**Background**

Operators who spray crops, survey land and film from the air fit out their own heavy multirotors. They need a bare folding frame for a six-rotor drone that one person can carry in a car and open in the field. A specialist maker will sell it through dealers, without rotors, batteries or electronics. The maker routes sheet and machines light alloys. It cannot lay up or cut carbon fibre, and large moulds or dies are out of its reach.

**Goals**

- Six rotors, evenly spaced, 1300 mm between opposite rotor axes.
- Payload of 10 kg carried below the frame, with 250 mm of free height under its mount.
- Opened, folded and given fresh batteries by one person without tools.
- Folded, without rotor units, it fits a case of 700 x 600 x 620 mm inside.
- Rotor wiring stays connected when the frame folds.

**Constraints**

- 300 frames a year.
- Frame mass 2.6 kg; height with the arms open 580 mm.
- Take-off mass up to 33 kg; peak thrust 110 N at each rotor.
- An open arm may shake by 1.5 mm at most at its end.
- Landings at 1 m/s, fully laden, on turf or concrete.
- Outdoor use in dust and spray mist.
- Rotor units clamp on a round tube of 30 mm and put the rotor axis 55 mm beyond its end. Each has two 12 AWG leads and a signal lead.
- Two six-cell battery packs of 215 x 120 x 70 mm, 7.5 kg together, joined in series for 44 V.
- Flight controllers and power boards have M3 holes on squares of 30.5 and 45 mm respectively. Three antenna masts have four screws on a 25 mm circle.

# The design

## What the loads ask for

At 33 kg each rotor hovers at 33 x 9.81 / 6 = 54 N; the peak is 110 N. With the arm's hinge 202 mm from the centre, the rotor is 449 mm further out, so the hinge must hold 110 x 0.449 = 49 N m upward. On the ground each of four legs carries 81 N at rest.

## Which way the arms fold

| Option | Result |
|---|---|
| Sideways, in plane | Hinges are 202 mm apart and a tube reaches 397 mm from its hinge, so each arm crosses the next one |
| Unplugged | Compact, but six loose arms and six sets of connectors |
| Downward | Leads stay connected; folded size 620 x 541 x 550 mm |

I choose downward. The legs must then be taller than the arms are long. With the pivots 493 mm up, the folded tubes end about 100 mm above the floor.

Each tube steps up 47 mm in an S. Folded, the step becomes an outward offset. It carries the rotor seats of the two side arms at least 23 mm outside the struts. Straight arms would hang between the struts, where only 92 mm is free for a rotor unit.

## A hinge that does not hang on its latch

Thrust presses the arm socket's end face against the tops of two ears on a fork, centred about 15 mm above the pivot. That is 49 / 0.015 = 3.3 kN, in solid metal. The latch only stops the arm from dropping. A screwed sleeve would also lock it, but takes longer, six times over, and dirt gets into its thread.

The pivot pin is 6 mm with a 3.5 mm bore, which leaves 18.7 mm². In double shear it carries 3,300 / (2 x 18.7) = 88 MPa. Between lug and cheek it also bends, at up to 1,650 x 5.3 / 18.7 = 470 MPa (its section modulus happens to be 18.7 mm³ too), against a yield of over 1,000 MPa. It is hardened and ground to 5.99 mm, because play at the stop shows about 397 / 15 = 26 times larger at the tube's end.

A finger lever drops its catch in front of a tooth on each socket lug. The tooth's face is an arc about the lever's axis, so the load passes through the lever's pin and does not open it. That pin is an eccentric, which moves the catch 0.3 mm either way to take up tolerance and, with the top plate off, wear. The leads pass between the lugs, which stand 11 mm apart, above the pivot pin and under the lever.

## The arm tube

The rotor clamps fix the diameter at 30 mm. A 1 mm wall in 6061-T6 has a section modulus of 639 mm³. At the socket's mouth 110 x 0.406 = 45 N m gives 70 MPa. At the cross-bolt hole, inside the socket, the full moment would give 95 MPa. The upright bolt stops the S from twisting, and a sleeve on it keeps the tube from being crushed.

## A body of two plates

Two 2 mm plates stand 35 mm apart, joined by six forks and fourteen standoffs. Each fork turns its moment into a push on the top plate and a pull on the bottom one: 110 x 0.485 / 0.037 = 1.4 kN. Two 5.9 mm pilots under the fork take the pull, because screws in clearance holes would slip.

For the sheet I weigh aluminium against phenolic laminate. Aluminium is stronger, but at equal mass it would be about 1 mm thick, and it conducts beside 44 V boards and leads. Laminate insulates and can be routed; its lower strength returns in the check.

The flight controller sits on a deck below a 150 mm hatch, which the cover closes. The power board goes on the bottom plate. The deck has both hole squares, the bottom plate the 45 mm one. The top plate has three mast patterns, each with a port for its lead.

## Packs, payload and legs

The packs stand on edge in a box under the body, in a room of 143 x 238.5 x 120.5 mm between foam pads. A strap holds each pack, so the door and its toggle latch carry no battery load.

The payload tray hangs 45 mm under the box. Its posts screw onto studs in the box's corner blocks, so the payload pulls on the walls and not on the 1.5 mm floor.

Vertical struts would give a track of 218 mm; a splay of 20 degrees makes it 557 mm. Splay also bends the struts, so the tray's four limbs tie them together. In a strut of 20 x 0.6 mm (modulus 172 mm³), 81 N at rest then gives 81 x 99 / 172 = 47 MPa. Without the tie it would be 76 MPa at the top socket. The struts and skids are 7075-T6 for its high yield.

## How the pieces are made

At 300 a year, flat parts are routed and fittings machined. Only the cover and the rubber caps need moulds.

| Pieces | Material | Process and what it asks |
|---|---|---|
| Plates, walls, deck, box, tray | Phenolic laminate | Routed; corners rounded for the cutter, reliefs beside tabs |
| Hinge forks, arm sockets, levers | Aluminium 7075-T6 | Milled; pivot holes reamed with the profile in forks and levers |
| Strut sockets, tray collars | Aluminium 6061-T6 | Milled |
| Skid tees | Aluminium 6061-T6 | Turned, then milled |
| Arms | Aluminium 6061-T6 | Bent in the T4 temper, then aged; a straight between the bends for the clamp |
| Struts, skids | Aluminium 7075-T6 | Sawn from drawn tube |
| Pivot pins | Stainless steel 420 | Turned, hardened, ground |
| Lever pins | Alloy steel 42CrMo4 | Turned in an eccentric collet |
| Cover | ABS | Vacuum-formed; 3 degrees of draft |
| End caps | EPDM | Moulded |
| Corner blocks, bolt sleeves | Aluminium 6061-T6 | Sawn from bar, parted from tube |
| Latch springs | Stainless steel 304 | Coiled |
| Battery pads | Foam | Die-cut |

Standoffs, door hinges, toggle latch, straps, grommets and screws are bought.

## Assembly and service

Standoffs, strut sockets and forks go on the bottom plate first, then the box, then the arms on their pins. Each catch is set with its arm on the stop. The walls drop into their slots and the top plate closes over them. Struts, tray and skids follow, and the cover goes on last.

A damaged tube comes out of its socket after one bolt and one clamp screw. Four screws free the cover.

## Check against the brief

| Target | Verdict |
|---|---|
| 1300 mm between rotors | Met: 1303 mm |
| Height 580 mm | Met: 577 mm at the tube ends, with arms that rise at 2.5 degrees. At 4 degrees they would stand 397 x (sin 4° - sin 2.5°) = 10 mm higher, at 587 mm. A smaller step would cure that too, but takes the same 7 mm from the gap outside the struts. Shorter struts would bring the folded rotor units, whose axes hang 55 mm below the tube ends, too near the floor |
| Case 700 x 600 x 620 mm | Met: 620 x 541 x 550 mm |
| Frame 2.6 kg | Missed: about 3.0 kg (body 0.56, forks and levers 0.38, arms 0.82, box 0.36, tray and legs 0.70, cover 0.04, fasteners 0.13). Metal tubes are the price of having no carbon. Question to the buyer: may it weigh this much, plus what a softer landing gear and a closed room for the boards add, at some cost in flight time? |
| 33 kg take-off mass, 110 N per rotor | To be tested: tube (95 MPa against a yield of 240) and pin have static margin, but fatigue at the tube's bolt hole has to be worked out; top-plate buckling is estimated at 1.9 times this load |
| 10 kg payload | To be tested in flight |
| 250 mm under the mount | Met: 286 mm under the strut collars |
| Landing at 1 m/s, laden | Missed: estimated limit 0.45 to 0.5 m/s, set by the laminate and the tray posts. Sprung travel must come between struts and skids, preloaded so that folded rotor units stay off the floor, and 286 - 250 = 36 mm at most, so that the payload does too. Of the height that it adds, all but 580 - 577 = 3 mm must come off the struts. As 1 m/s brings up to (1 / 0.45)² = 4.9 times the kinetic energy, its stroke and force have to be worked out and drop-tested |
| Shake 1.5 mm | To be tested: estimated 1.2 mm |
| Folding and battery change without tools | Met: finger levers, toggle latch and straps |
| Packs fit | Met: 3 mm to spare in width, 0.5 mm in height. The strength and sag of the 1.5 mm floor under their 7.5 kg are still to be calculated |
| Rotor clamps, boards and masts fit | Met: 30 mm tube, straight for 200 mm; all hole patterns provided |
| Leads survive folding | To be tested. The rotor units fold with them, their axes 49 mm above the floor and, on the two side arms, close outside the skids, so I need the units' size from the buyer to check that they clear both |
| 300 frames a year | Not costed: the hours of routing and milling must be added up first; only the cover and the end caps need moulds |
| Dust and spray mist | Missed: nothing is sealed. The boards' room must be closed to mist, and its seals and cooling tested. The open hinges and latches need a trial in dust. The screws, nuts, studs and clips are stainless, because blackened ones would rust if left wet. In shear a fork's six top screws carry 1,400 / (6 x 5.03) = 46 MPa, and class A2-70 yields at 450 MPa in tension. Their grip against slipping, and all other screwed joints, from the arms' clamps and the box to the legs and tray in a landing, must still be recalculated for the lower strength |

The laden landing speed is the weakest point, and stating it in the dealer's instructions is not enough. The model below doesn't have the sprung travel or the closed room yet, and I won't release it until landing and mist are dealt with; the mass awaits the buyer's answer.

design.py (build123d, millimetres) builds the pieces and their assembly, and ends with product, the parts list, where each made piece names the folder of its shop programs. Part 1 of 2:

FILE: design.py
"""Folding hexacopter frame: six umbrella arms on latched hinges, a battery box, a payload tray and fixed skids."""

from math import acos, atan2, cos, degrees, hypot, radians, sin, sqrt, tan

from build123d import *


# Sheet and screws
PLATE, PANEL = 2, 1.5
M3, M3_CORE, M3_CLEAR, M3_PITCH = 3, 2.5, 3.2, 0.5
M25, M25_CLEAR, M2, M2_CLEAR = 2.5, 2.7, 2, 2.2
THREAD_DEPTH, CORE_DEPTH, POINT_ANGLE = 8, 10, 140  # blind M3 holes
LEAD_IN, EDGE_BREAK = 0.5, 0.3
TAB_W, TAB_H, TAB_LEAD, TAB_RELIEF = 8, 1.9, 0.8, 1.1  # tabs, their cut corners, and the cutter's relief beside each
SLOT_L, SLOT_PLAY = 9.2, 0.2
CLAMP_PLAY, ARM_PLAY, SLIT = 0.2, 0.1, 1.2  # the struts' and the arms' seats take drawn tube at its largest, and their slits draw the play out
SLEEVE_D, SLEEVE_HOLE = 5, 5.1  # a sleeve on each cross bolt keeps the tube from being crushed
FLAT_D, FLAT_DEPTH = 7, 0.4  # spot faces under the cross bolts' heads and nuts

# Landing gear
LEG_X, LEG_Y, LEG_SPLAY = 109, 56, 20
STRUT_D, STRUT_L, SKID_D, SKID_L = 20, 480, 16, 490
STRUT_WALL, SKID_WALL = 0.6, 0.7
STRUT_BOLT = 12  # from each end of the strut
FITTING_D, FITTING_SLIT, STRUT_SLEEVE_L = 23, 17.5, 19.4
SHOE_FLOOR, SHOE_L, SHOE_HOLE = 5.5, 25, 15  # the strut socket
SHOE_EAR_W, SHOE_EAR_L, SHOE_EAR_T, SHOE_EAR_R, SHOE_ROOT_R = 12, 39, 6, 4, 3.5
SHOE_SCREW_Y, SHOE_SEAT, SPOT_D = 15, 4.5, 6
TEE_FLOOR, TEE_TOP, TEE_BALL_R, BOND_PLAY = 9.5, 28, 10, 0.1
CAP_D, CAP_L, CAP_END, CAP_SQUEEZE = 28, 35, 5, 0.8
CAP_RIB_D, CAP_GROOVE_D, CAP_RIB_W, CAP_GROOVE_W = 26, 22, 7, 4
LEG_L = SHOE_FLOOR + STRUT_L + TEE_FLOOR
TRACK = 2 * (LEG_X + LEG_L * sin(radians(LEG_SPLAY)))

# Body
ARMS = 6
GAP = 35
BELLY_Z = CAP_D / 2 + LEG_L * cos(radians(LEG_SPLAY))
INNER_Z = BELLY_Z + PLATE
TOP_Z = INNER_Z + GAP + PLATE
APOTHEM = 173
EAR_R, EAR_W, EAR_CORNER, EAR_ROOT = 199, 34, 3.5, 8
HEEL_R = 189  # the bottom plate and the forks end here, so that the sockets swing under
WALL_IN, WALL_T, WALL_L, WALL_TAB_X = 168, 1.2, 156.8, 44  # the walls' ends lean on the forks
WINDOW, WINDOW_X = 13, -26.5
PORT_L, PORT_W, PORT_R, PORT_OFFSET = 15, 8, 1.1, 19
MAST_CIRCLE, MAST_HOLE = 25, 2.5
MASTS = [(0, 135, 180), (0, -135, 0), (-144, 51.5, 150)]  # x, y and the way to the port
LEAD_HOLE, LEAD_HOLES = 5.5, [(113, 0), (-113, 0), (0, 86)]
SPARE_X, SPARE_Y = 141, 14
EDGE_POST_Y = 158  # they hold the top plate's edges down under thrust; the front hole has its post and screw like the back one
ACCESS_D = 5  # a driver reaches the box's screws through these
HATCH, HATCH_CUT, HATCH_R = 150, 34, 8  # under the cover
HATCH_POST_X, HATCH_POST_Y = 30, 81  # they keep the hatch's edges from buckling under thrust
VENTS = [(0, 56, 100, 36), (0, -56, 132, 36), (48, 0, 38, 50), (-48, 0, 38, 50), (0, 0, 34, 34), (0, 94, 44, 24), (0, -96, 44, 28)]  # x, y, length and width, over the packs
LEAD_PORTS = [(110, 0, 40, 36), (-110, 0, 40, 36), (0, 135, 80, 22)]  # beside and behind the box, for the payload's leads and hoses
VENT_R = 8
GROMMET_HOLE, GROMMET_X, GROMMET_Y = 14, 18, -122  # for the battery leads, just inside the door
POST_FLATS = 5
DECK_L, DECK_W, DECK_R, DECK_H, DECK_POST_X, DECK_POST_Y = 82, 74, 5, 25, 36, 32
BOARD_SQUARES = (30.5, 45)  # the usual patterns of flight controllers and power boards
DECK_HOLE = 22
NUT_HOLE, NUT_SHANK, NUT_D, NUT_H = 4.2, 1.5, 5.6, 1.5  # broaching nut M3

# Cover
COVER_W, COVER_CUT, COVER_EAVE, COVER_H, COVER_TOP_W = 176, 36, 19, 32, 82
COVER_WALL, COVER_DRAFT, COVER_EDGE_R, COVER_RIM = 1, 3, 3.5, 1.5
COVER_SCREW_X, COVER_SCREW_Y, COVER_TAB_R, COVER_TAB_ROOT = 93.5, 56, 6, 3.5
CUT_SHIFT = 1 - tan(radians(22.5))  # how much a cut corner grows as the octagon is offset
ARROW_W, ARROW_L, ARROW_Y, ARROW_H = 16, 16, 69, 0.5
COVER_NOTCH, COVER_NOTCH_Z = 5.5, 2  # for a lead, in the foot of the back wall

# Hinge fork: from the pivot, x outward
PIVOT_R, PIVOT_H, PIVOT_D = 202, 11.5, 6
PIVOT_Z = INNER_Z + PIVOT_H
DIHEDRAL, FOLD = 2.5, 86.5
FORK_W, FORK_GAP, FORK_BACK_R, FORK_INSIDE_R = 32, 20, 150.5, 4.5
FORK_ROW, FORK_TOP_SCREWS, FORK_BOTTOM_SCREWS = 13, (155, 175, 195), (155, 180)
PILOT_R, PILOT_HOLE, PILOT_PLAY, PILOT_H = 166, 6, 0.1, 1.8  # two pilots set each fork on the bottom plate and take its pull
STOP = 7  # from the pivot to the socket's end face, and to both flats that it meets
STOP_Z, NOSE_H, NOSE_R = 13.5, 17.5, 7  # only the ears' tops bear the thrust, well above the pivot
LAND_FROM, LAND_TO, CHIN_Z = -9.5, -3, -5  # the flat under each ear that stops the folded arm
REBATE_X, REBATE_Z, REBATE_R = -14, -6, 3.5  # room for the lugs' roots beside those flats
FORK_WINDOW_R, FORK_WINDOW_L, FORK_CHORD = 168, 29, 5
BRIDGE_BACK_R, LOW_BRIDGE_BACK_R, SPRING_BOSS = 160, 172, 9
PIN_PLAY, PIN_HEAD_D, PIN_HEAD_H, PIN_TAIL, PIN_ROOT_R, PIN_BORE = 0.02, 8, 1.2, 2.4, 0.5, 3.5
PIVOT_PLAY = 0.01  # the pivot pin is ground closer than the lever's, to keep a latched arm from shaking
CLIP_GROOVE_D, CLIP_D, CLIP_T, CLIP_PLAY = 5, 11, 0.7, 0.1  # DIN 6799 5
SIDE_PLAY = 0.1  # each side of the lugs and of the lever, which run greased on the hard-anodised cheeks

# Arm socket: from the pivot, x along the tube
AXIS_UP, SOCKET_D, SOCKET_FLOOR, SOCKET_END = 5, 34, 10.5, 44
LUG_IN, LUG_OUT, LUG_BACK = 5.5, FORK_GAP / 2 - SIDE_PLAY, -8
ROOT_R = 1  # at the lugs' roots and in the bore's corner
LUG_HEEL = (4.5, -11.5)  # the lugs run out into the barrel's wall
NOTCH_X, NOTCH_Z, NOTCH_R, TOOTH_Z = STOP - ROOT_R, 9.5, 3.2, 16.2
CLAMP_L, CLAMP_W, CLAMP_REACH, CLAMP_SCREW, CLAMP_ROOT_R, CLAMP_CORNER = 13, 10, 22.5, 19.5, 3.5, 1
SAW_D, SAW_X, SAW_Z = 50, 28, -33  # the slit ends in the saw's arc
CROSS_X, ARM_SLEEVE_L = 21, 29.6
LEAD_WAY_L, LEAD_WAY_Z, LEAD_WAY_R, LEAD_WAY_EDGE = 18, 9, 4.2, 0.8  # two 12 AWG leads and a signal lead pass over the pivot pin and under the lever

# Arm: x runs along the tube
ARM_D, ARM_WALL, ARM_L, ARM_STEP = 30, 1, 390, 47  # ARM_L: from the hinge's stop face to the tube's end
ARM_ROOT, ARM_BEND_R, ARM_BEND = 78, 60, 34  # a straight between the bends for the bender's clamp
ARM_SEAT = SOCKET_FLOOR + 0.6 * ROOT_R  # the tube stops in the bore's rounded corner
ROTOR_OUT = 55  # from the tube's end to the buyer's rotor, on the 1300 wheelbase
ARM_RAMP = (ARM_STEP - 2 * ARM_BEND_R * (1 - cos(radians(ARM_BEND)))) / sin(radians(ARM_BEND))
ARM_OUTER = STOP + ARM_L - ARM_SEAT - ARM_ROOT - 2 * ARM_BEND_R * sin(radians(ARM_BEND)) - ARM_RAMP * cos(radians(ARM_BEND))

# Release lever: from its pin, x outward
LEVER_R, LEVER_UP, LEVER_T, LEVER_W, LEVER_THROW = 187.5, 12.5, 5, FORK_GAP - 2 * SIDE_PLAY, 20
STEM_IN, STEM_OUT, TAIL_OUT = -6.5, -2.5, -7.2
BRIDGE_R = LEVER_R + (STEM_IN - (GAP - PIVOT_H - LEVER_UP) * sin(radians(LEVER_THROW))) / cos(radians(LEVER_THROW))
TAIL_IN = BRIDGE_R - LEVER_R  # shut, the tail rests on the fork's lower bridge; open, the stem meets the upper one
LEVER_SLOT_FROM, LEVER_SLOT_TO, LEVER_SLOT_W, LEVER_SLOT_CORNER, TAIL_SLOT_R = 172.5, 186.5, 6.6, 0.8, 174.5
HUB_R, HUB_FRONT, NOSE_RISE, NOSE_CORNER, TOOTH_WAY_R = 4.5, 4.2, 9, 2.7, 3  # the nose climbs outward, over the leads
CATCH_REACH, CATCH_L, CATCH_LOW, CATCH_HIGH, CATCH_PLAY = 11, 5.5, -1.2, 3.3, 0.03  # the bar across the nose
LEVER_PIN_D, SEAT_D, TIP_D = 5, 6, 4  # the pin's journal, and its ends in the near and the far cheek
ECCENTRIC, SCREWDRIVER_SLOT, SET_SCREW_L = 0.3, 1, 6  # turning the pin moves the catch this much either way
SEAT_UP = LEVER_UP - ECCENTRIC
SPRING_D, SPRING_WIRE, SPRING_COILS, SPRING_FREE = 4.8, 0.8, 12, 20
PLUG_D, PLUG_CORE, PLUG_PITCH, PLUG_L, PLUG_THREAD = 6, 5, 1, 5, 7  # an M6 set screw shuts the spring in from behind
SPRING_X, SPRING_UP = BRIDGE_BACK_R + PLUG_L - PIVOT_R, GAP - PIVOT_H - SPRING_BOSS / 2
SPRING_FITTED = LEVER_R + STEM_IN - BRIDGE_BACK_R - PLUG_L

# Battery box
BOX_W, BOX_H, BOX_FRONT, BOX_BACK = 156, 138, -133.5, 114.5
BOX_Z = BELLY_Z - BOX_H
BOX_WALL_H, BOX_INSIDE = BOX_H - PANEL, BOX_W / 2 - PANEL
BOX_TABS_Y = (-50, 30)
BLOCK_L, BLOCK_W, BLOCK_H, BLOCK_PITCH = 16, 6, 7, 8
TOP_BLOCKS_Y, BACK_BLOCK_X = (-100, 80), 34
DOOR_BLOCK_Y = -120  # the floor's first blocks, just inside the door
PACK_L = 215  # two six-cell packs, 70 wide and 120 high, slide in between the pads
PAD_W, PAD_L, PAD_T, PAD_R, PADS_X, PAD_Y = 20, 200, 8, 5, (-56, 0, 56), 2  # strips under and over the packs
BACK_PAD_L, BACK_PAD_HEIGHTS = 130, (36, 100)
SIDE_PAD_T, SIDE_PAD_Y = 5, -15
STRAP_X, STRAP_W, STRAP_T, STRAP_BRIDGE, STRAP_LAP, STRAP_SLOT_L, STRAP_SLOT_W = 44, 20, 1.2, 11, 24, 24, 3  # one across the front of each pack
STRAP_Y = BOX_BACK - PANEL - PAD_T - PACK_L - STRAP_T / 2
FLOOR_VENT, FLOOR_VENT_PITCH = 28, 56  # two rows of four, between the pads
BACK_VENT_L, BACK_VENT_W, BACK_VENT_Z = 136, 40, 68  # it cools the packs
BACK_SLOT_W, BACK_SLOTS_Z = 12, (18, 118)
DOOR_W, DOOR_H, DOOR_R, DOOR_SWING = 155.6, BOX_H - 3, 1.5, 90  # the hinges stop the door short of the nearest lever's tail
DOOR_Y = BOX_FRONT - PANEL
HINGE_X, HINGE_Y, HINGE_HEIGHTS = -79, DOOR_Y - 2.5, (19, 70, 121)
KNUCKLE_R, HINGE_H, LEAF_T, DOOR_LEAF_SCREW, BOX_LEAF_SCREW = 2.5, 10, 2.5, 6.5, 9
LATCH_X, LATCH_Y, LATCH_H = 74, DOOR_Y - 6, 70
LATCH_SCREWS, LATCH_COLLAR, KEEPER_SCREWS = (-18, -7), 2.5, (12, 18)
LATCH_SHEET, KEEPER_T, LOOP_WIRE, LOOP_W = 0.8, 1, 1.6, 17
LOOP_EYE, LOOP_BAR = (-11, -0.3), (8.2, 3.6)  # shut, the loop lies 1.9 past centre, and slants back so that it draws the door shut
LATCH_DRAW, LATCH_THROW = 0.4, 90  # the keeper stands this far beyond the free loop, which is sprung over it
KEEPER_X = BOX_W / 2 - LATCH_X
TONGUE_W, TONGUE_L, TONGUE_NOTCH, TONGUE_PLAY = 12, 3, 17, 0.1  # the door props the right wall against the latch's pull

# Payload tray and its collars
TRAY_W, TRAY_L, TRAY_T, TRAY_R, TRAY_DROP = 160, 264, 3, 8, 45
TRAY_ARM_X, TRAY_ARM_W, TRAY_SWEEP_R, TRAY_ROOT_R, TRAY_TIP_R = 162, 17, 50, 6, 5
FRONT_POST_Y, BACK_POST_Y = -80, 60
STUD_L = 14  # each post hangs on a stud in a corner block, which keeps the payload's weight off the box's floor
TRAY_HOLES = [(0, -113), (0, -123), (50, -113), (60, -113), (52, -123)]  # repeated as far behind the back posts
TRAY_Z = BOX_Z - TRAY_DROP - TRAY_T
COLLAR_T, COLLAR_W, COLLAR_SCREW_Y = 7, 41, 16.5
COLLAR_GAP, COLLAR_LEAD, COLLAR_MOUTH = 0.2, 1, 3  # the screws draw the ears together, which sets the squeeze on the strut
SADDLE_L, SADDLE_W, SADDLE_EAR, SADDLE_SCREW = 39, 14, 7.5, 26
COLLAR_RING_R, COLLAR_EAR, COLLAR_ROOT_R = 13.5, 5.5, 1.8
COLLAR_Z = TRAY_Z - COLLAR_T / 2
COLLAR_X = LEG_X + (BELLY_Z - COLLAR_Z) * tan(radians(LEG_SPLAY))

UP, DOWN = (0, 0, 1), (0, 0, -1)
FOOT = (Align.CENTER, Align.CENTER, Align.MIN)
HEAD = (Align.CENTER, Align.CENTER, Align.MAX)
ACROSS = Plane((0, 0, AXIS_UP), x_dir=(0, 1, 0), z_dir=(1, 0, 0))  # square to an arm's tube, on its axis
ARM_ANGLES = [360 * k / ARMS for k in range(ARMS)]


def turned(x, y, angle):
    return x * cos(radians(angle)) - y * sin(radians(angle)), x * sin(radians(angle)) + y * cos(radians(angle))


def four(x, y):
    return [(x, y), (-x, y), (-x, -y), (x, -y)]


def fork_screws(radii):
    return [turned(r, side * FORK_ROW, a) for a in ARM_ANGLES for r in radii for side in (1, -1)]


def block_places(side_ys):
    sides = [(side * (BOX_INSIDE - BLOCK_W / 2), y, -90 * side) for side in (1, -1) for y in side_ys]
    return sides + [(side * BACK_BLOCK_X, BOX_BACK - PANEL - BLOCK_W / 2, 0) for side in (1, -1)]


def block_screws(side_ys):
    return [(x + dx, y + dy) for x, y, a in block_places(side_ys) for dx, dy in (turned(s * BLOCK_PITCH / 2, 0, a) for s in (1, -1))]


LEG_POSTS = four(LEG_X, LEG_Y - SHOE_SCREW_Y) + four(LEG_X, LEG_Y + SHOE_SCREW_Y)
FREE_POSTS = [(0, EDGE_POST_Y), (0, -EDGE_POST_Y), *four(HATCH_POST_X, HATCH_POST_Y)]
STANDOFFS = LEG_POSTS + FREE_POSTS
TRAY_POSTS = [(side * (BOX_INSIDE - BLOCK_W / 2), y) for side in (1, -1) for y in (FRONT_POST_Y, BACK_POST_Y)]
PAYLOAD_HOLES = sorted({(side * x, row) for x, y in TRAY_HOLES for side in (1, -1) for row in (y, FRONT_POST_Y + BACK_POST_Y - y)})
FLOOR_BLOCKS_Y = (DOOR_BLOCK_Y, FRONT_POST_Y + BLOCK_PITCH / 2, BACK_POST_Y - BLOCK_PITCH / 2)
BLOCK_ROWS = {BLOCK_H / 2: FLOOR_BLOCKS_Y, BOX_WALL_H - BLOCK_H / 2: TOP_BLOCKS_Y}
FLOOR_SCREWS = [(x, y) for x, y in block_screws(FLOOR_BLOCKS_Y) if round(y, 1) not in (FRONT_POST_Y, BACK_POST_Y)]
BOX_SCREWS = block_screws(TOP_BLOCKS_Y)


def outline(*corners):
    """A face through corners (x, y), or (x, y, radius) where one is rounded."""
    with BuildSketch() as sketch:
        Polygon(*[c[:2] for c in corners], align=None)
        for x, y, radius in [c for c in corners if len(c) > 2]:
            fillet(sketch.vertices().sort_by_distance((x, y, 0))[0], radius)
    face = sketch.sketch.face()
    return face if face.normal_at().Z > 0 else -face


def octagon(width, cut, radius=None):
    half, rounding = width / 2, (radius,) if radius else ()
    return outline(*[(*turned(half, side * (half - cut), a), *rounding) for a in (0, 90, 180, 270) for side in (-1, 1)])


def blind_thread():
    """A blind M3 hole down from z = 0: thread, core and the drill's point."""
    point = M3_CORE / 2 / tan(radians(POINT_ANGLE / 2))
    with BuildPart() as hole:
        Cylinder(M3 / 2, THREAD_DEPTH, align=HEAD)
        Cylinder(M3_CORE / 2, CORE_DEPTH, align=HEAD)
        with Locations((0, 0, -CORE_DEPTH)):
            Cone(0, M3_CORE / 2, point, align=HEAD)
    return hole.part


def tab_slots():
    with BuildSketch() as slots:
        with PolarLocations(WALL_IN + WALL_T / 2, ARMS, start_angle=30):
            with Locations((0, WALL_TAB_X), (0, -WALL_TAB_X)):
                SlotOverall(SLOT_L, WALL_T + SLOT_PLAY, rotation=90)
    return slots.sketch


def strap_slots():
    with BuildSketch() as slots:
        with Locations((0, STRAP_Y - (STRAP_T + STRAP_BRIDGE) / 2)), GridLocations(2 * STRAP_X, STRAP_BRIDGE + STRAP_SLOT_W, 2, 2):
            SlotOverall(STRAP_SLOT_L, STRAP_SLOT_W)
    return slots.sketch


def spot_faces(diameter):
    """The flats at both ends of a cross bolt, which lies along z through a barrel of that diameter."""
    with BuildPart() as flats:
        with Locations((0, 0, diameter / 2), (0, 0, -diameter / 2)):
            Cylinder(FLAT_D / 2, 2 * FLAT_DEPTH)
    return flats.part


def tabbed(x0, x1, height, top_tabs, bottom_tabs=()):
    """A panel standing on y = 0, with tabs and the cutter's reliefs beside them."""
    tab = [(TAB_W / 2, TAB_H - TAB_LEAD), (TAB_W / 2 - TAB_LEAD, TAB_H), (TAB_LEAD - TAB_W / 2, TAB_H), (-TAB_W / 2, TAB_H - TAB_LEAD)]
    with BuildSketch() as panel:
        with Locations(((x0 + x1) / 2, height / 2)):
            Rectangle(x1 - x0, height)
        with Locations(*[(x, height) for x in top_tabs], *[(x, 0) for x in bottom_tabs]):
            Polygon(*tab, *[(-x, -y) for x, y in tab], align=None)
            with GridLocations(TAB_W + 2 * TAB_RELIEF, 0, 2, 1):
                Circle(TAB_RELIEF, mode=Mode.SUBTRACT)
    return panel.sketch



def make_top_plate():
    root = (APOTHEM - EAR_W / 2 * sin(radians(30))) / cos(radians(30))
    ear = [(root, -EAR_W / 2, EAR_ROOT), (EAR_R, -EAR_W / 2, EAR_CORNER), (EAR_R, EAR_W / 2, EAR_CORNER), (root, EAR_W / 2, EAR_ROOT)]
    masts = [Location((x, y, 0), a) for x, y, a in MASTS]
    with BuildPart() as plate:
        with BuildSketch():
            add(outline(*[(*turned(x, y, a), r) for a in ARM_ANGLES for x, y, r in ear]))
            add(octagon(HATCH, HATCH_CUT, HATCH_R), mode=Mode.SUBTRACT)
            add(tab_slots(), mode=Mode.SUBTRACT)
            with PolarLocations((LEVER_SLOT_FROM + LEVER_SLOT_TO) / 2, ARMS):
                RectangleRounded(LEVER_SLOT_TO - LEVER_SLOT_FROM, LEVER_SLOT_W, LEVER_SLOT_CORNER, mode=Mode.SUBTRACT)
            with Locations(*masts), Locations((0, PORT_OFFSET)):
                RectangleRounded(PORT_L, PORT_W, PORT_R, mode=Mode.SUBTRACT)
        extrude(amount=PLATE)
        with Locations(*fork_screws(FORK_TOP_SCREWS), *STANDOFFS):
            Hole(M3_CLEAR / 2)
        with Locations(*masts), PolarLocations(MAST_CIRCLE / 2, 4, start_angle=45):
            Hole(MAST_HOLE / 2)
        with Locations(*masts, *four(SPARE_X, SPARE_Y)):
            Hole(MAST_HOLE / 2)
        with Locations(*BOX_SCREWS):
            Hole(ACCESS_D / 2)
        with Locations(*LEAD_HOLES):
            Hole(LEAD_HOLE / 2)
        with Locations(*four(COVER_SCREW_X, COVER_SCREW_Y)):
            Hole(NUT_HOLE / 2)
    return plate.part


def make_bottom_plate():
    heel = (APOTHEM - HEEL_R * cos(radians(30))) / sin(radians(30))
    notch = LEVER_SLOT_W / 2
    half = [(HEEL_R, heel, EAR_CORNER), (HEEL_R, notch), (TAIL_SLOT_R, notch, PORT_R)]
    corner = [(x, -y, *r) for x, y, *r in half] + half[::-1]
    with BuildPart() as plate:
        with BuildSketch():
            add(outline(*[(*turned(x, y, a), *r) for a in ARM_ANGLES for x, y, *r in corner]))
            add(tab_slots(), mode=Mode.SUBTRACT)
            with Locations(*[(side * (BOX_INSIDE + PANEL / 2), y) for side in (1, -1) for y in BOX_TABS_Y]):
                SlotOverall(SLOT_L, PANEL + SLOT_PLAY, rotation=90, mode=Mode.SUBTRACT)
            with Locations((0, BOX_BACK - PANEL / 2)):
                SlotOverall(SLOT_L, PANEL + SLOT_PLAY, mode=Mode.SUBTRACT)
            add(strap_slots(), mode=Mode.SUBTRACT)
            for x, y, length, width in VENTS + LEAD_PORTS:
                with Locations((x, y)):
                    RectangleRounded(length, width, VENT_R, mode=Mode.SUBTRACT)
        extrude(amount=PLATE)
        with Locations(*fork_screws(FORK_BOTTOM_SCREWS), *STANDOFFS, *BOX_SCREWS, *four(DECK_POST_X, DECK_POST_Y)):
            Hole(M3_CLEAR / 2)
        with Locations(*fork_screws([PILOT_R])):
            Hole(PILOT_HOLE / 2)
        with GridLocations(BOARD_SQUARES[1], BOARD_SQUARES[1], 2, 2):
            Hole(M3_CLEAR / 2)
        with Locations((GROMMET_X, GROMMET_Y), (-GROMMET_X, GROMMET_Y)):
            Hole(GROMMET_HOLE / 2)
    return plate.part


def make_side_wall():
    tabs = (-WALL_TAB_X, WALL_TAB_X)
    with BuildPart() as wall:
        extrude(tabbed(-WALL_L / 2, WALL_L / 2, GAP, tabs, tabs), amount=WALL_T, dir=UP)
    return wall.part


def make_front_wall():
    with BuildPart() as wall:
        add(make_side_wall())
        with BuildSketch():
            with Locations((WINDOW_X, GAP / 2)):
                RectangleRounded(WINDOW, WINDOW, PORT_R)
        extrude(amount=WALL_T, mode=Mode.SUBTRACT)
    return wall.part


def make_deck():
    with BuildPart() as deck:
        with BuildSketch():
            RectangleRounded(DECK_L, DECK_W, DECK_R)
        extrude(amount=PANEL)
        Hole(DECK_HOLE / 2)
        with Locations(*four(DECK_POST_X, DECK_POST_Y), *[p for s in BOARD_SQUARES for p in four(s / 2, s / 2)]):
            Hole(M3_CLEAR / 2)
    return deck.part


def cover_body(inset):
    """The cover's faceted form, inset from its outside: drafted walls under a four-sided roof."""
    run, rise = (COVER_W - COVER_TOP_W) / 2, COVER_H - COVER_EAVE
    slope = degrees(acos(run / hypot(run, rise)))
    roof = Plane((0, COVER_TOP_W / 2, COVER_H), x_dir=(1, 0, 0), z_dir=(0, rise, run)).offset(-inset)
    arrow_y = (ARROW_Y - COVER_TOP_W / 2) / cos(radians(slope))
    with BuildPart() as body:
        extrude(octagon(COVER_W - 2 * inset, COVER_CUT - inset * CUT_SHIFT), amount=COVER_H - inset, taper=COVER_DRAFT)
        for a in (0, 90, 180, 270):
            split(bisect_by=Plane(Rot(0, 0, a) * roof.location), keep=Keep.BOTTOM)
        fillet([e for e in body.edges() if e.center().Z > 1], COVER_EDGE_R - inset)
        with BuildSketch(roof):
            with Locations((0, arrow_y)):
                Polygon((0, ARROW_L / 2), (-ARROW_W / 2, -ARROW_L / 2), (ARROW_W / 2, -ARROW_L / 2), align=None)
        extrude(amount=ARROW_H, taper=45)
    return body.part


def cover_rim():
    with BuildSketch() as rim:
        add(octagon(COVER_W + 2 * COVER_RIM, COVER_CUT + COVER_RIM * CUT_SHIFT))
        with Locations(*[Location((x, y, 0), 0 if x > 0 else 180) for x, y in four(COVER_SCREW_X, COVER_SCREW_Y)]):
            Circle(COVER_TAB_R)
            Rectangle(4 * COVER_TAB_R, 2 * COVER_TAB_R, align=(Align.MAX, Align.CENTER))
        fillet([v for v in rim.vertices() if abs(v.X) < COVER_SCREW_X - 1], COVER_TAB_ROOT)
    return rim.sketch


def make_cover():
    with BuildPart() as cover:
        add(cover_body(0))
        extrude(cover_rim(), amount=COVER_WALL, dir=UP)
        add(cover_body(COVER_WALL), mode=Mode.SUBTRACT)
        with Locations(*four(COVER_SCREW_X, COVER_SCREW_Y)):
            Hole(M3_CLEAR / 2)
        with Locations(Location((0, COVER_W / 2, COVER_NOTCH_Z), (90, 0, 0))):
            Cylinder(COVER_NOTCH / 2, 4 * COVER_RIM, mode=Mode.SUBTRACT)
    return cover.part


# Arms and hinges

def make_arm():
    with BuildPart() as arm:
        with BuildLine(Plane.XZ) as path:
            root = Line((0, 0), (ARM_ROOT, 0))
            lift = JernArc(root @ 1, (1, 0), ARM_BEND_R, ARM_BEND)
            ramp = PolarLine(lift @ 1, ARM_RAMP, ARM_BEND)
            level = JernArc(ramp @ 1, ramp % 1, ARM_BEND_R, -ARM_BEND)
            PolarLine(level @ 1, ARM_OUTER, 0)
        with BuildSketch(Plane.YZ):
            Circle(ARM_D / 2)
            Circle(ARM_D / 2 - ARM_WALL, mode=Mode.SUBTRACT)
        sweep(path=path.line)
        with Locations((CROSS_X - ARM_SEAT, 0, 0)):
            Hole(SLEEVE_HOLE / 2)
    return arm.part


def sleeve(length):
    with BuildPart() as tube:
        Cylinder(SLEEVE_D / 2, length)
        chamfer(tube.edges().filter_by(GeomType.CIRCLE), EDGE_BREAK)
        Hole(M3_CLEAR / 2)
    return tube.part


def make_arm_sleeve():
    """It also keeps the rotor's leads off the bolt's thread"""
    return sleeve(ARM_SLEEVE_L)


def stop_flat(z):
    """A point of the face that the open socket bears on."""
    return (STOP - z * sin(radians(DIHEDRAL))) / cos(radians(DIHEDRAL)), z


def fork_side():
    """The cheek seen from the side. The top of the ear's front stops the open arm, and its underside the folded one."""
    top, bottom, back, heel, front = GAP - PIVOT_H, -PIVOT_H, FORK_BACK_R - PIVOT_R, HEEL_R - PIVOT_R, EAR_R - PIVOT_R
    folded = radians(DIHEDRAL - FOLD)
    land = [(x, (STOP - x * cos(folded)) / sin(folded)) for x in (LAND_FROM, LAND_TO)]
    ear = [(stop_flat(STOP_Z)[0], CHIN_Z, NOSE_R), stop_flat(STOP_Z), (*stop_flat(NOSE_H), EDGE_BREAK)]
    return outline((back, bottom), (heel, bottom), (*land[0], FORK_INSIDE_R), land[1], *ear, (front, NOSE_H, FORK_INSIDE_R), (front, top), (back, top))


def fork_window(above):
    """The window in the cheeks, which leaves this much metal above it."""
    with BuildSketch() as window:
        with Locations((FORK_WINDOW_R - PIVOT_R, FORK_CHORD - PIVOT_H)):
            RectangleRounded(FORK_WINDOW_L, GAP - FORK_CHORD - above, FORK_INSIDE_R, align=(Align.CENTER, Align.MIN))
    return window.sketch


def front_gap():
    """The room between the cheeks before the bridges; its mouth is flared to lead the lugs in."""
    flare, inside = stop_flat(STOP_Z)[0] - ROOT_R, FORK_GAP / 2
    half = [(BRIDGE_R - PIVOT_R, inside, FORK_INSIDE_R), (flare, inside), (flare + 4, inside + 4, FORK_INSIDE_R), (flare + 12, inside + 4, FORK_INSIDE_R)]
    return outline(*half, *[(x, -y, *r) for x, y, *r in half[::-1]])


def back_gap(bridge):
    """The room between the cheeks behind a bridge."""
    with BuildSketch() as gap:
        with Locations((bridge - PIVOT_R, 0)):
            RectangleRounded(bridge - FORK_BACK_R + 2 * FORK_INSIDE_R, FORK_GAP, FORK_INSIDE_R, align=(Align.MAX, Align.CENTER))
    return gap.sketch


def ear_rebate():
    with BuildSketch() as rebate:
        with Locations((REBATE_X, 0)):
            RectangleRounded(STOP - REBATE_X + REBATE_R, FORK_GAP + 2 * ROOT_R, REBATE_R, align=(Align.MIN, Align.CENTER))
    return rebate.sketch


def make_hinge_fork():
    top, underside, lever = GAP - PIVOT_H, Plane.XY.offset(-PIVOT_H), LEVER_R - PIVOT_R
    rows = lambda radii, z: [(r - PIVOT_R, side * FORK_ROW, z) for r in radii for side in (1, -1)]
    with BuildPart() as fork:
        with BuildSketch(Plane.XZ):
            add(fork_side())
            add(fork_window(SPRING_BOSS), mode=Mode.SUBTRACT)
        extrude(amount=FORK_W / 2, both=True)
        with BuildSketch(Plane.XZ.offset(SPRING_BOSS / 2), Plane.XZ.offset(-FORK_W / 2)):
            add(fork_window(FORK_CHORD))
        extrude(amount=(FORK_W - SPRING_BOSS) / 2, mode=Mode.SUBTRACT)
        with BuildSketch():
            add([front_gap(), back_gap(BRIDGE_BACK_R)])
        extrude(amount=GAP, both=True, mode=Mode.SUBTRACT)
        with BuildSketch(underside):
            add(back_gap(LOW_BRIDGE_BACK_R))
        extrude(amount=FORK_CHORD, mode=Mode.SUBTRACT)
        with BuildSketch(underside):
            add(ear_rebate())
        extrude(amount=PIVOT_H + REBATE_Z, mode=Mode.SUBTRACT)
        with Locations(Plane.XZ):
            Hole(PIVOT_D / 2)
            with Locations((lever, SEAT_UP)):
                Hole(TIP_D / 2)
                Cylinder(SEAT_D / 2, FORK_W, align=FOOT, mode=Mode.SUBTRACT)
        chamfer([e for e in fork.edges().filter_by(GeomType.CIRCLE) if e.is_closed and abs(e.center().Y) > FORK_W / 2 - 1], LEAD_IN)
        with Locations(*rows([PILOT_R], -PIVOT_H)):
            Cylinder((PILOT_HOLE - PILOT_PLAY) / 2, PILOT_H, align=HEAD)
        chamfer(fork.edges().group_by(Axis.Z)[0], EDGE_BREAK)
        with Locations(*rows(FORK_TOP_SCREWS[2:], top)):
            add(blind_thread(), mode=Mode.SUBTRACT)
        with Locations(*rows(FORK_TOP_SCREWS[:2], top), *rows(FORK_BOTTOM_SCREWS, CORE_DEPTH - PIVOT_H), (lever, -FORK_ROW, top)):
            Cylinder(M3 / 2, CORE_DEPTH, align=HEAD, mode=Mode.SUBTRACT)
        with Locations(Location((BRIDGE_BACK_R - PIVOT_R, 0, SPRING_UP), (0, 90, 0))):
            Cylinder(PLUG_CORE / 2, PLUG_L + SPRING_FITTED, align=FOOT, mode=Mode.SUBTRACT)
            Cylinder(PLUG_D / 2, PLUG_THREAD, align=FOOT, mode=Mode.SUBTRACT)
    return fork.part


def socket_mouth():
    """The socket's section at its clamp, about the tube's axis."""
    with BuildSketch() as mouth:
        Circle(SOCKET_D / 2)
        Rectangle(CLAMP_W, CLAMP_REACH, align=(Align.CENTER, Align.MAX))
        fillet(mouth.vertices().group_by(Axis.Y)[1], CLAMP_ROOT_R)
        fillet(mouth.vertices().group_by(Axis.Y)[0], CLAMP_CORNER)
    return mouth.sketch


def lead_way():
    """The opening for the rotor's leads, between the lugs, about the tube's axis."""
    with BuildSketch() as way:
        with Locations((0, LEAD_WAY_Z - AXIS_UP)):
            RectangleRounded(2 * LUG_IN, LEAD_WAY_L, LEAD_WAY_R)
    return way.sketch


def lug_side():
    """A tooth for the lever's catch. Its back is a ramp that lifts the catch as the arm rises. Its face is an arc about the
    lever's axis, so that the arm's weight neither opens the catch nor wedges it."""
    x, z = turned(LEVER_R - PIVOT_R, LEVER_UP, -DIHEDRAL)
    radius, high = CATCH_REACH - CATCH_PLAY, AXIS_UP + SOCKET_D / 2
    foot, tip = [(x + sqrt(radius ** 2 - (height - z) ** 2), height) for height in (NOTCH_Z, TOOTH_Z)]
    back = [(LUG_BACK, 12.6, 5), (LUG_BACK, -4.5, 7), LUG_HEEL, (SOCKET_FLOOR, LUG_HEEL[1])]
    with BuildSketch() as side:
        add(outline((SOCKET_FLOOR, high), (NOTCH_X, high), (NOTCH_X, NOTCH_Z, NOTCH_R), foot, tip, *back))
        with BuildLine():
            ThreePointArc(foot, (x + radius, z), tip)
            Line(tip, foot)
        make_face()
        fillet(side.vertices().sort_by_distance((*foot, 0))[0], NOTCH_R)
    return side.sketch


def socket_lugs():
    near, far = LUG_IN - 2 * ROOT_R, LUG_OUT + 2 * ROOT_R
    section = outline((SOCKET_FLOOR, near), (STOP, near), (STOP, LUG_IN, ROOT_R), (LUG_BACK - 1, LUG_IN), (LUG_BACK - 1, LUG_OUT), (STOP, LUG_OUT, ROOT_R), (STOP, far), (SOCKET_FLOOR, far))
    with BuildPart() as lugs:
        with BuildSketch():
            add(section)
            mirror(about=Plane.XZ)
        extrude(amount=SOCKET_D, both=True)
        with BuildSketch(Plane.XZ):
            add(lug_side())
        extrude(amount=SOCKET_D, both=True, mode=Mode.INTERSECT)
        with BuildSketch(ACROSS):
            Circle(SOCKET_D / 2)
        extrude(amount=SOCKET_END, both=True, mode=Mode.INTERSECT)
    return lugs.part


def make_arm_socket():
    clamp_screw, bore = (SOCKET_END - CLAMP_L / 2, AXIS_UP - CLAMP_SCREW), ARM_D + ARM_PLAY
    with BuildPart() as socket:
        with BuildSketch(ACROSS.offset(STOP)):
            Circle(SOCKET_D / 2)
        extrude(amount=SOCKET_END - STOP)
        with BuildSketch(ACROSS.offset(SOCKET_END)):
            add(socket_mouth())
        extrude(amount=-CLAMP_L)
        add(socket_lugs())
        with Locations(ACROSS.offset(SOCKET_END)):
            CounterSinkHole(bore / 2, bore / 2 + LEAD_IN, SOCKET_END - SOCKET_FLOOR, 90)
        with BuildSketch(ACROSS):
            add(lead_way())
        extrude(amount=SOCKET_FLOOR, mode=Mode.SUBTRACT)
        floor = socket.faces().filter_by(Plane.YZ).filter_by_position(Axis.X, SOCKET_FLOOR - 0.1, SOCKET_FLOOR + 0.1)[0]
        chamfer(floor.inner_wires()[0].edges(), LEAD_WAY_EDGE)
        fillet(floor.outer_wire().edges(), ROOT_R)
        with Locations(Plane.XZ):
            Hole(PIVOT_D / 2)
            with Locations((0, 0, LUG_OUT)):
                Cone(PIVOT_D / 2, PIVOT_D / 2 + EDGE_BREAK, EDGE_BREAK, align=HEAD, mode=Mode.SUBTRACT)
            with Locations(clamp_screw):
                Hole(M3 / 2)
                Cylinder(M3_CLEAR / 2, CLAMP_W, align=FOOT, mode=Mode.SUBTRACT)
                with Locations((0, 0, CLAMP_W / 2)):
                    Cylinder(SPOT_D / 2, CLAMP_W, align=FOOT, mode=Mode.SUBTRACT)
        with BuildSketch(Plane.XZ):
            with Locations((SAW_X - SAW_D / 2, SAW_Z)):
                SlotOverall(2 * SAW_D, SAW_D, align=(Align.MIN, Align.CENTER))
        extrude(amount=SLIT / 2, both=True, mode=Mode.SUBTRACT)
        with Locations((CROSS_X, 0, AXIS_UP)):
            Hole(M3_CLEAR / 2)
            add(spot_faces(SOCKET_D), mode=Mode.SUBTRACT)
    return socket.part


def lever_side():
    """x runs along the nose, whose chisel end rides over the teeth. The finger piece stands above the pin, and the tail below."""
    end = CATCH_REACH + CATCH_L
    nose = [(0.5, -4.6, 4), (CATCH_REACH, CATCH_LOW), (CATCH_REACH + 1.5, CATCH_LOW), (end, 1.8, 0.5), (end, CATCH_HIGH, 0.8)]
    finger = [(STEM_OUT, 4.3, NOSE_CORNER), (STEM_OUT, 22, 10), (-11.5, 28.5, 1.2), (-13.5, 26, 1.2), (STEM_IN, 20.5, 7)]
    tail = [(STEM_IN, -4, 20), (TAIL_IN, -15, 15), (TAIL_IN, -26.5, 7), (-16.5, -34, 1.2), (-14, -36, 1.2), (TAIL_OUT, -27, 10), (TAIL_OUT, -15, 10)]
    return outline(*nose, *[(*turned(x, y, -NOSE_RISE), r) for x, y, r in finger + tail])


def lever_head():
    """The part of the lever that is as wide as the fork's gap: its hub and its nose."""
    with BuildSketch() as head:
        with Locations((-HUB_R, 0)):
            SlotOverall(CATCH_REACH + CATCH_L + 2 * HUB_R, 2 * HUB_R, align=(Align.MIN, Align.CENTER))
    return head.sketch


def tooth_ways():
    """Seen from above: a way for each tooth, between the hub and the catch."""
    with BuildSketch() as ways:
        with Locations((HUB_FRONT, LEVER_T / 2)):
            RectangleRounded(CATCH_REACH - HUB_FRONT, LEVER_W - LEVER_T, TOOTH_WAY_R, align=(Align.MIN, Align.MIN))
        mirror(about=Plane.XZ)
    return ways.sketch


def make_release_lever():
    with BuildPart() as lever:
        with BuildSketch():
            add(lever_side())
            add(lever_head(), mode=Mode.INTERSECT)
        extrude(amount=LEVER_W / 2, both=True)
        extrude(lever_side(), amount=LEVER_T / 2, both=True)
        with BuildSketch(Plane.XZ):
            add(tooth_ways())
        extrude(amount=2 * HUB_R, both=True, mode=Mode.SUBTRACT)
        Hole(LEVER_PIN_D / 2)
        chamfer(lever.edges().filter_by(GeomType.CIRCLE).filter_by(lambda e: e.is_closed), EDGE_BREAK)
    return lever.part


def make_lever_pin():
    """An eccentric: it is turned until the catch just drops in with the arm on its stop, and is locked by a set screw."""
    cheek = (FORK_W - FORK_GAP) / 2
    with BuildPart() as pin:
        Cylinder((SEAT_D - PIN_PLAY) / 2, cheek, align=FOOT)
        with Locations((0, ECCENTRIC, cheek)):
            Cylinder((LEVER_PIN_D - PIN_PLAY) / 2, FORK_GAP, align=FOOT)
        with Locations((0, 0, FORK_W)):
            Cylinder((TIP_D - PIN_PLAY) / 2, cheek, align=HEAD)
        chamfer(pin.edges().group_by(Axis.Z)[-1], LEAD_IN)
        Box(SCREWDRIVER_SLOT, 2 * SEAT_D, SCREWDRIVER_SLOT, align=FOOT, mode=Mode.SUBTRACT)
    return pin.part


def make_latch_spring():
    with BuildPart() as spring:
        Cylinder(SPRING_D / 2, SPRING_FITTED, align=FOOT)
        Hole(SPRING_D / 2 - SPRING_WIRE)
    return spring.part


def make_pivot_pin():
    with BuildPart() as pin:
        Cylinder((PIVOT_D - PIVOT_PLAY) / 2, FORK_W + PIN_TAIL, align=FOOT)
        Cylinder(PIN_HEAD_D / 2, PIN_HEAD_H, align=HEAD)
        ends = pin.edges().filter_by(GeomType.CIRCLE).sort_by(Axis.Z)
        chamfer(ends[0], EDGE_BREAK)
        chamfer(ends[-1], LEAD_IN)
        fillet(pin.edges().filter_by(GeomType.CIRCLE).sort_by(SortBy.RADIUS).sort_by_distance((0, 0, 0))[0], PIN_ROOT_R)
        with BuildSketch(Plane.XY.offset(FORK_W + CLIP_PLAY)):
            Circle(PIVOT_D)
            Circle(CLIP_GROOVE_D / 2, mode=Mode.SUBTRACT)
        extrude(amount=CLIP_T + CLIP_PLAY, mode=Mode.SUBTRACT)
        Hole(PIN_BORE / 2)
    return pin.part


# Battery box

def box_side(small_holes, diameter):
    """x runs from the door to the back, y up from the floor."""
    with BuildPart() as side:
        extrude(tabbed(BOX_FRONT, BOX_BACK, BOX_WALL_H, BOX_TABS_Y), amount=PANEL, dir=UP)
        with Locations(*[(y, z) for z, row in BLOCK_ROWS.items() for y in row]):
            Hole(M3_CLEAR / 2)
        with Locations(*small_holes):
            Hole(diameter / 2)
    return side.part


def make_box_left():
    return box_side([(HINGE_Y + BOX_LEAF_SCREW, h - PANEL) for h in HINGE_HEIGHTS], M25_CLEAR)


def make_box_right():
    half = [(BOX_FRONT + 1, TONGUE_W), (BOX_FRONT, TONGUE_W), (BOX_FRONT, TONGUE_W / 2, TAB_RELIEF), (BOX_FRONT - TONGUE_L, TONGUE_W / 2, 1)]
    with BuildPart() as side:
        add(box_side([(LATCH_Y + y, LATCH_H - PANEL) for y in KEEPER_SCREWS], M2_CLEAR))
        with BuildSketch():
            with Locations((0, LATCH_H - PANEL)):
                add(outline(*half, *[(x, -y, *r) for x, y, *r in half[::-1]]))
        extrude(amount=PANEL)
    return side.part


def make_box_back():
    with BuildPart() as back:
        extrude(tabbed(-BOX_INSIDE, BOX_INSIDE, BOX_WALL_H, (0,)), amount=PANEL, dir=UP)
        with BuildSketch():
            with Locations((0, BACK_VENT_Z)):
                RectangleRounded(BACK_VENT_L, BACK_VENT_W, VENT_R)
            with Locations(*[(0, z) for z in BACK_SLOTS_Z]):
                SlotOverall(BACK_VENT_L, BACK_SLOT_W)
        extrude(amount=PANEL, mode=Mode.SUBTRACT)
        with Locations(*[(side * BACK_BLOCK_X, z) for side in (1, -1) for z in BLOCK_ROWS]):
            Hole(M3_CLEAR / 2)
    return back.part


def make_box_floor():
    with BuildPart() as floor:
        with BuildSketch():
            with Locations((0, (BOX_FRONT + BOX_BACK) / 2)):
                Rectangle(BOX_W, BOX_BACK - BOX_FRONT)
            with GridLocations(FLOOR_VENT_PITCH, FLOOR_VENT_PITCH, 2, 4):
                Circle(FLOOR_VENT / 2, mode=Mode.SUBTRACT)
            add(strap_slots(), mode=Mode.SUBTRACT)
        extrude(amount=PANEL)
        with Locations(*FLOOR_SCREWS, *TRAY_POSTS):
            Hole(M3_CLEAR / 2)
    return floor.part


def make_door():
    with BuildPart() as door:
        with BuildSketch():
            RectangleRounded(DOOR_W, DOOR_H, DOOR_R, align=(Align.CENTER, Align.MIN))
            with Locations((BOX_INSIDE - TONGUE_PLAY, LATCH_H)):
                RectangleRounded(TONGUE_W, TONGUE_NOTCH, TAB_RELIEF, align=(Align.MIN, Align.CENTER), mode=Mode.SUBTRACT)
        extrude(amount=PANEL)
        with Locations(*[(HINGE_X + DOOR_LEAF_SCREW, h) for h in HINGE_HEIGHTS]):
            Hole(M25_CLEAR / 2)
        with Locations(*[(LATCH_X + x, LATCH_H) for x in LATCH_SCREWS]):
            Hole(M2_CLEAR / 2)
    return door.part


def make_corner_block():
    with BuildPart() as block:
        Box(BLOCK_L, BLOCK_W, BLOCK_H)
        with GridLocations(BLOCK_PITCH, 0, 2, 1):
            Hole(M3 / 2)
        with Locations(Plane.XZ):
            Hole(M3 / 2)
    return block.part


def foam_strip(length, thickness):
    with BuildPart() as pad:
        with BuildSketch():
            RectangleRounded(PAD_W, length, PAD_R)
        extrude(amount=thickness)
    return pad.part


def make_battery_pad():
    return foam_strip(PAD_L, PAD_T)


def make_back_pad():
    return foam_strip(BACK_PAD_L, PAD_T)


def make_side_pad():
    return foam_strip(PAD_L, SIDE_PAD_T)


# Tray and landing gear

def make_tray():
    near, far, edge = LEG_Y - TRAY_ARM_W / 2, LEG_Y + TRAY_ARM_W / 2, TRAY_W / 2
    quarter = [(edge, near, TRAY_ROOT_R), (TRAY_ARM_X, near, TRAY_TIP_R), (TRAY_ARM_X, far, TRAY_TIP_R), (edge, far, TRAY_SWEEP_R), (edge, TRAY_L / 2, TRAY_R)]
    half = quarter + [(-x, y, r) for x, y, r in quarter[::-1]]
    with BuildPart() as tray:
        with BuildSketch():
            add(outline(*half, *[(-x, -y, r) for x, y, r in half]))
        extrude(amount=TRAY_T)
        with Locations(*four(COLLAR_X - SADDLE_SCREW, LEG_Y), *TRAY_POSTS, *PAYLOAD_HOLES):
            Hole(M3_CLEAR / 2)
    return tray.part


def collar_mouth():
    """A chamfer along both edges of each half's seat, so that the half goes straight onto the slanted strut."""
    edge = STRUT_D / 2 + COLLAR_LEAD
    half = [(COLLAR_MOUTH, edge - COLLAR_MOUTH), (0, edge), (-COLLAR_MOUTH, edge - COLLAR_MOUTH)]
    return outline(*half, *[(-x, -y) for x, y in half])


def saddle_plan():
    half = [(-COLLAR_GAP / 2, COLLAR_W / 2), (-SADDLE_EAR, COLLAR_W / 2, 1.5), (-SADDLE_EAR, 12, 3.5), (-2 * SADDLE_EAR, SADDLE_W / 2, 6), (-SADDLE_L, SADDLE_W / 2, 2)]
    with BuildSketch() as plan:
        add(outline(*half, *[(x, -y, *r) for x, y, *r in half[::-1]]))
        add(collar_mouth(), mode=Mode.SUBTRACT)
    return plan.sketch

def collar_cap_plan():
    with BuildSketch() as plan:
        Circle(COLLAR_RING_R)
        Rectangle(2 * COLLAR_EAR, COLLAR_W)
        split(bisect_by=Plane.YZ.offset(COLLAR_GAP / 2))
        fillet([v for v in plan.vertices() if abs(v.X - COLLAR_EAR) < 0.01 and abs(v.Y) < COLLAR_RING_R], COLLAR_ROOT_R)
        add(collar_mouth(), mode=Mode.SUBTRACT)
    return plan.sketch


def collar_half(plan, screw_hole):
    with BuildPart() as half:
        extrude(plan, amount=COLLAR_T / 2, both=True)
        with Locations(Rot(0, -LEG_SPLAY, 0)):
            Hole(STRUT_D / 2)
        with Locations(Plane.YZ), GridLocations(2 * COLLAR_SCREW_Y, 0, 2, 1):
            Hole(screw_hole / 2)
    return half.part


def make_collar_saddle():
    with BuildPart() as saddle:
        add(collar_half(saddle_plan(), M3))
        with Locations((-SADDLE_SCREW, 0)):
            Hole(M3 / 2)
    return saddle.part


def make_collar_cap():
    return collar_half(collar_cap_plan(), M3_CLEAR)


def shoe_plan():
    with BuildSketch() as plan:
        Circle(FITTING_D / 2)
        RectangleRounded(SHOE_EAR_W, SHOE_EAR_L, SHOE_EAR_R)
        fillet([v for v in plan.vertices() if abs(v.Y) < FITTING_D / 2], SHOE_ROOT_R)
    return plan.sketch


def make_strut_socket():
    """z runs up the strut; the slanted seat lies against the bottom plate."""
    seat = Plane.XY.rotated((0, LEG_SPLAY, 0))
    with BuildPart() as shoe:
        extrude(shoe_plan(), amount=SHOE_EAR_T, both=True)
        Cylinder(FITTING_D / 2, SHOE_L, align=HEAD)
        split(bisect_by=seat, keep=Keep.BOTTOM)
        with Locations(Location((0, 0, -SHOE_L), (180, 0, 0))):
            CounterSinkHole((STRUT_D + CLAMP_PLAY) / 2, (STRUT_D + CLAMP_PLAY) / 2 + LEAD_IN, SHOE_L - SHOE_FLOOR, 90)
        Hole(SHOE_HOLE / 2)
        with Locations(seat.offset(-SHOE_SEAT)), GridLocations(0, 2 * SHOE_SCREW_Y, 1, 2):
            Hole(M3_CLEAR / 2)
            Cylinder(SPOT_D / 2, SHOE_EAR_T, align=HEAD, mode=Mode.SUBTRACT)
        with Locations(Location((0, 0, -SHOE_FLOOR - STRUT_BOLT), (90, 0, 0))):
            Hole(M3_CLEAR / 2)
            add(spot_faces(FITTING_D), mode=Mode.SUBTRACT)
        with Locations((0, 0, -SHOE_L)):
            Box(2 * FITTING_D, SLIT, FITTING_SLIT, align=FOOT, mode=Mode.SUBTRACT)
    return shoe.part


def make_strut():
    with BuildPart() as strut:
        Cylinder(STRUT_D / 2, STRUT_L, align=HEAD)
        Hole(STRUT_D / 2 - STRUT_WALL)
        with Locations(Location((0, 0, -STRUT_BOLT), (90, 0, 0)), Location((0, 0, STRUT_BOLT - STRUT_L), (0, 90, 0))):
            Hole(SLEEVE_HOLE / 2)
    return strut.part


def make_strut_sleeve():
    """The bolt draws the slit neck onto the strut, until the neck bears on this sleeve"""
    return sleeve(STRUT_SLEEVE_L)


def make_skid():
    with BuildPart() as skid:
        Cylinder(SKID_D / 2, SKID_L)
        Hole(SKID_D / 2 - SKID_WALL)
    return skid.part


def make_skid_tee():
    """Bonded on the skid; a bolt shuts its slit neck on the strut."""
    with BuildPart() as tee:
        with BuildSketch(Plane.XZ):
            with BuildLine():
                Polyline((TEE_BALL_R, 0), (FITTING_D / 2, TEE_FLOOR), (FITTING_D / 2, TEE_TOP), (0, TEE_TOP), (0, -TEE_BALL_R))
                CenterArc((0, 0), TEE_BALL_R, -90, 90)
            make_face()
        revolve(axis=Axis.Z)
        with Locations((0, 0, TEE_TOP)):
            CounterSinkHole((STRUT_D + CLAMP_PLAY) / 2, (STRUT_D + CLAMP_PLAY) / 2 + LEAD_IN, TEE_TOP - TEE_FLOOR, 90)
            Box(SLIT, 2 * FITTING_D, FITTING_SLIT, align=HEAD, mode=Mode.SUBTRACT)
        with Locations(Plane.XZ):
            Hole((SKID_D + BOND_PLAY) / 2)
        with Locations(Location((0, 0, TEE_FLOOR + STRUT_BOLT), (0, 90, 0))):
            Hole(M3_CLEAR / 2)
            add(spot_faces(FITTING_D), mode=Mode.SUBTRACT)
    return tee.part


def end_cap_body():
    rib, groove, crown = CAP_RIB_D / 2, CAP_GROOVE_D / 2, CAP_D / 2
    half = [(rib, 0, 2), (rib, CAP_RIB_W - 1, 1.5), (groove, CAP_RIB_W, 1), (groove, CAP_RIB_W + CAP_GROOVE_W - 1, 1), (crown, CAP_RIB_W + CAP_GROOVE_W, 2)]
    with BuildPart() as body:
        with BuildSketch(Plane.XZ):
            add(outline((0, 0), *half, *[(r, CAP_L - z, rounding) for r, z, rounding in half[::-1]], (0, CAP_L)))
        revolve(axis=Axis.Z)
    return body.part


def make_end_cap():
    with BuildPart() as cap:
        add(end_cap_body())
        with Locations((0, 0, CAP_L)):
            CounterSinkHole((SKID_D - CAP_SQUEEZE) / 2, SKID_D / 2 + LEAD_IN, CAP_L - CAP_END, 90)
    return cap.part


# Bought parts

def screw(d, length, head_d, head_h, key, domed):
    crown = [(head_d / 2, head_h / 6), (head_d * 0.38, head_h * 0.75, head_h), (key * 0.62, head_h)] if domed else [(head_d / 2, head_h, d / 10)]
    with BuildPart() as part:
        with BuildSketch(Plane.XZ):
            add(outline((0, -length), (d * 0.38, -length), (d / 2, d * 0.12 - length), (d / 2, 0), (head_d / 2, 0), *crown, (0, head_h)))
        revolve(axis=Axis.Z)
        with BuildSketch(Plane.XY.offset(head_h)):
            RegularPolygon(key / 2, 6, major_radius=False)
        extrude(amount=-head_h * 0.6, mode=Mode.SUBTRACT)
    return part.part


def button_screw(length):
    return screw(M3, length, 5.7, 1.65, 2, True)


def cap_screw(length):
    return screw(M3, length, 5.5, 3, 2.5, False)


def nut(d, flats, height, collar=0):
    with BuildPart() as part:
        with BuildSketch():
            RegularPolygon(flats / 2, 6, major_radius=False)
        extrude(amount=height)
        Cylinder(flats / 2 - 0.15, height + collar, align=FOOT)
        Hole(d / 2)
    return part.part


def ring(bore, *steps):
    """Discs (diameter, from, to) on one bore."""
    with BuildPart() as part:
        for d, z0, z1 in steps:
            with Locations((0, 0, z0)):
                Cylinder(d / 2, z1 - z0, align=FOOT)
        Hole(bore / 2)
    return part.part


def set_screw(d, length):
    with BuildPart() as part:
        Cylinder(d / 2, length, align=HEAD)
        chamfer(part.edges().sort_by(Axis.Z)[0], d / 10)
        with BuildSketch():
            RegularPolygon(d / 4, 6, major_radius=False)
        extrude(amount=-2, mode=Mode.SUBTRACT)
    return part.part


def hexagon_post(length):
    with BuildPart() as bar:
        with BuildSketch():
            RegularPolygon(POST_FLATS / 2, 6, major_radius=False)
        extrude(amount=length)
        with Locations(Pos(0, 0, length), Rot(180, 0, 0)):
            add(blind_thread(), mode=Mode.SUBTRACT)
    return bar.part


def make_tray_stud():
    with BuildPart() as stud:
        Cylinder(M3 / 2, STUD_L, align=HEAD)
        chamfer(stud.edges().filter_by(GeomType.CIRCLE), EDGE_BREAK)
    return stud.part


def make_pivot_clip():
    with BuildPart() as clip:
        add(ring(CLIP_GROOVE_D, (CLIP_D, 0, CLIP_T)))
        extrude(outline((0, 2.05), (2.5, 2.05), (6, 3), (6, -3), (2.5, -2.05), (0, -2.05)), amount=CLIP_T, mode=Mode.SUBTRACT)
    return clip.part


def make_battery_strap():
    """Two halves, each wound round a bridge in the floor or the bottom plate, that hook together in front of a pack; drawn as one"""
    top, bridge = BOX_H + PLATE, -(STRAP_T + STRAP_BRIDGE) / 2
    with BuildPart() as strap:
        with BuildSketch(Plane.YZ):
            for z, sheet in ((PANEL / 2, PANEL), (top - PLATE / 2, PLATE)):
                with Locations((bridge, z)):
                    RectangleRounded(STRAP_BRIDGE + 2 * STRAP_T, sheet + 2 * STRAP_T, STRAP_T)
                    Rectangle(STRAP_BRIDGE, sheet, mode=Mode.SUBTRACT)
            with Locations((-STRAP_T, PANEL + STRAP_LAP / 2), (-STRAP_T, BOX_H - STRAP_LAP / 2)):
                Rectangle(STRAP_T, STRAP_LAP)
            Rectangle(STRAP_T, top, align=(Align.CENTER, Align.MIN))
        extrude(amount=STRAP_W / 2, both=True)
    return strap.part


HINGE_WALL, HINGE_DOOR = -BOX_W / 2 - HINGE_X, DOOR_Y - HINGE_Y


def make_hinge_box_leaf():
    with BuildPart() as leaf:
        Cylinder(KNUCKLE_R, HINGE_H)
        with Locations((HINGE_WALL - LEAF_T / 2, 0)):
            Box(LEAF_T, BOX_LEAF_SCREW + 3.5, HINGE_H, align=(Align.CENTER, Align.MIN, Align.CENTER))
        Cylinder(KNUCKLE_R + 0.1, HINGE_H / 2 + 0.1, mode=Mode.SUBTRACT)
        Cylinder(1, HINGE_H)
        with Locations(Plane.YZ), Locations((BOX_LEAF_SCREW, 0)):
            Hole(M25 / 2)
    return leaf.part


def make_hinge_door_leaf():
    heel = [(HINGE_WALL - LEAF_T, 0), (HINGE_WALL - LEAF_T, 3.2), (-KNUCKLE_R, 3.2), (-KNUCKLE_R, 0)]  # meets the other leaf when the door is open
    with BuildPart() as leaf:
        with Locations((KNUCKLE_R + 0.2, HINGE_DOOR - LEAF_T / 2)):
            Box(DOOR_LEAF_SCREW + 0.5, LEAF_T, HINGE_H, align=(Align.MIN, Align.CENTER, Align.CENTER))
        with BuildSketch():
            Circle(KNUCKLE_R)
            Polygon((0, 0), (KNUCKLE_R + 1, 0), (KNUCKLE_R + 1, HINGE_DOOR), (2, HINGE_DOOR), align=None)
            add(outline(*[turned(x, y, DOOR_SWING) for x, y in heel]))
            Circle(1.03, mode=Mode.SUBTRACT)
        extrude(amount=HINGE_H / 4, both=True)
        with Locations(Plane.XZ), Locations((DOOR_LEAF_SCREW, 0)):
            Hole(M25 / 2)
    return leaf.part


LATCH_DOOR = DOOR_Y - LATCH_Y


def make_latch_base():
    with BuildPart() as base:
        extrude(outline((-2.2, LATCH_DOOR), (-2.2, -2, 1.8), (2.2, -2, 1.8), (2.2, LATCH_DOOR)), amount=4.9, both=True)
        Box(6, 2 * LATCH_DOOR, 2 * (4.9 - LATCH_SHEET), mode=Mode.SUBTRACT)
        with Locations((2.2, LATCH_DOOR - LATCH_SHEET / 2)):
            Box(24, LATCH_SHEET, 12, align=(Align.MAX, Align.CENTER, Align.CENTER))
        Cylinder(1, 12)
        with Locations(Plane.XZ.offset(-LATCH_DOOR)), Locations(*[(x, 0) for x in LATCH_SCREWS]):
            Cylinder(M2, LATCH_COLLAR, align=FOOT)
            Hole(M2 / 2)
    return base.part
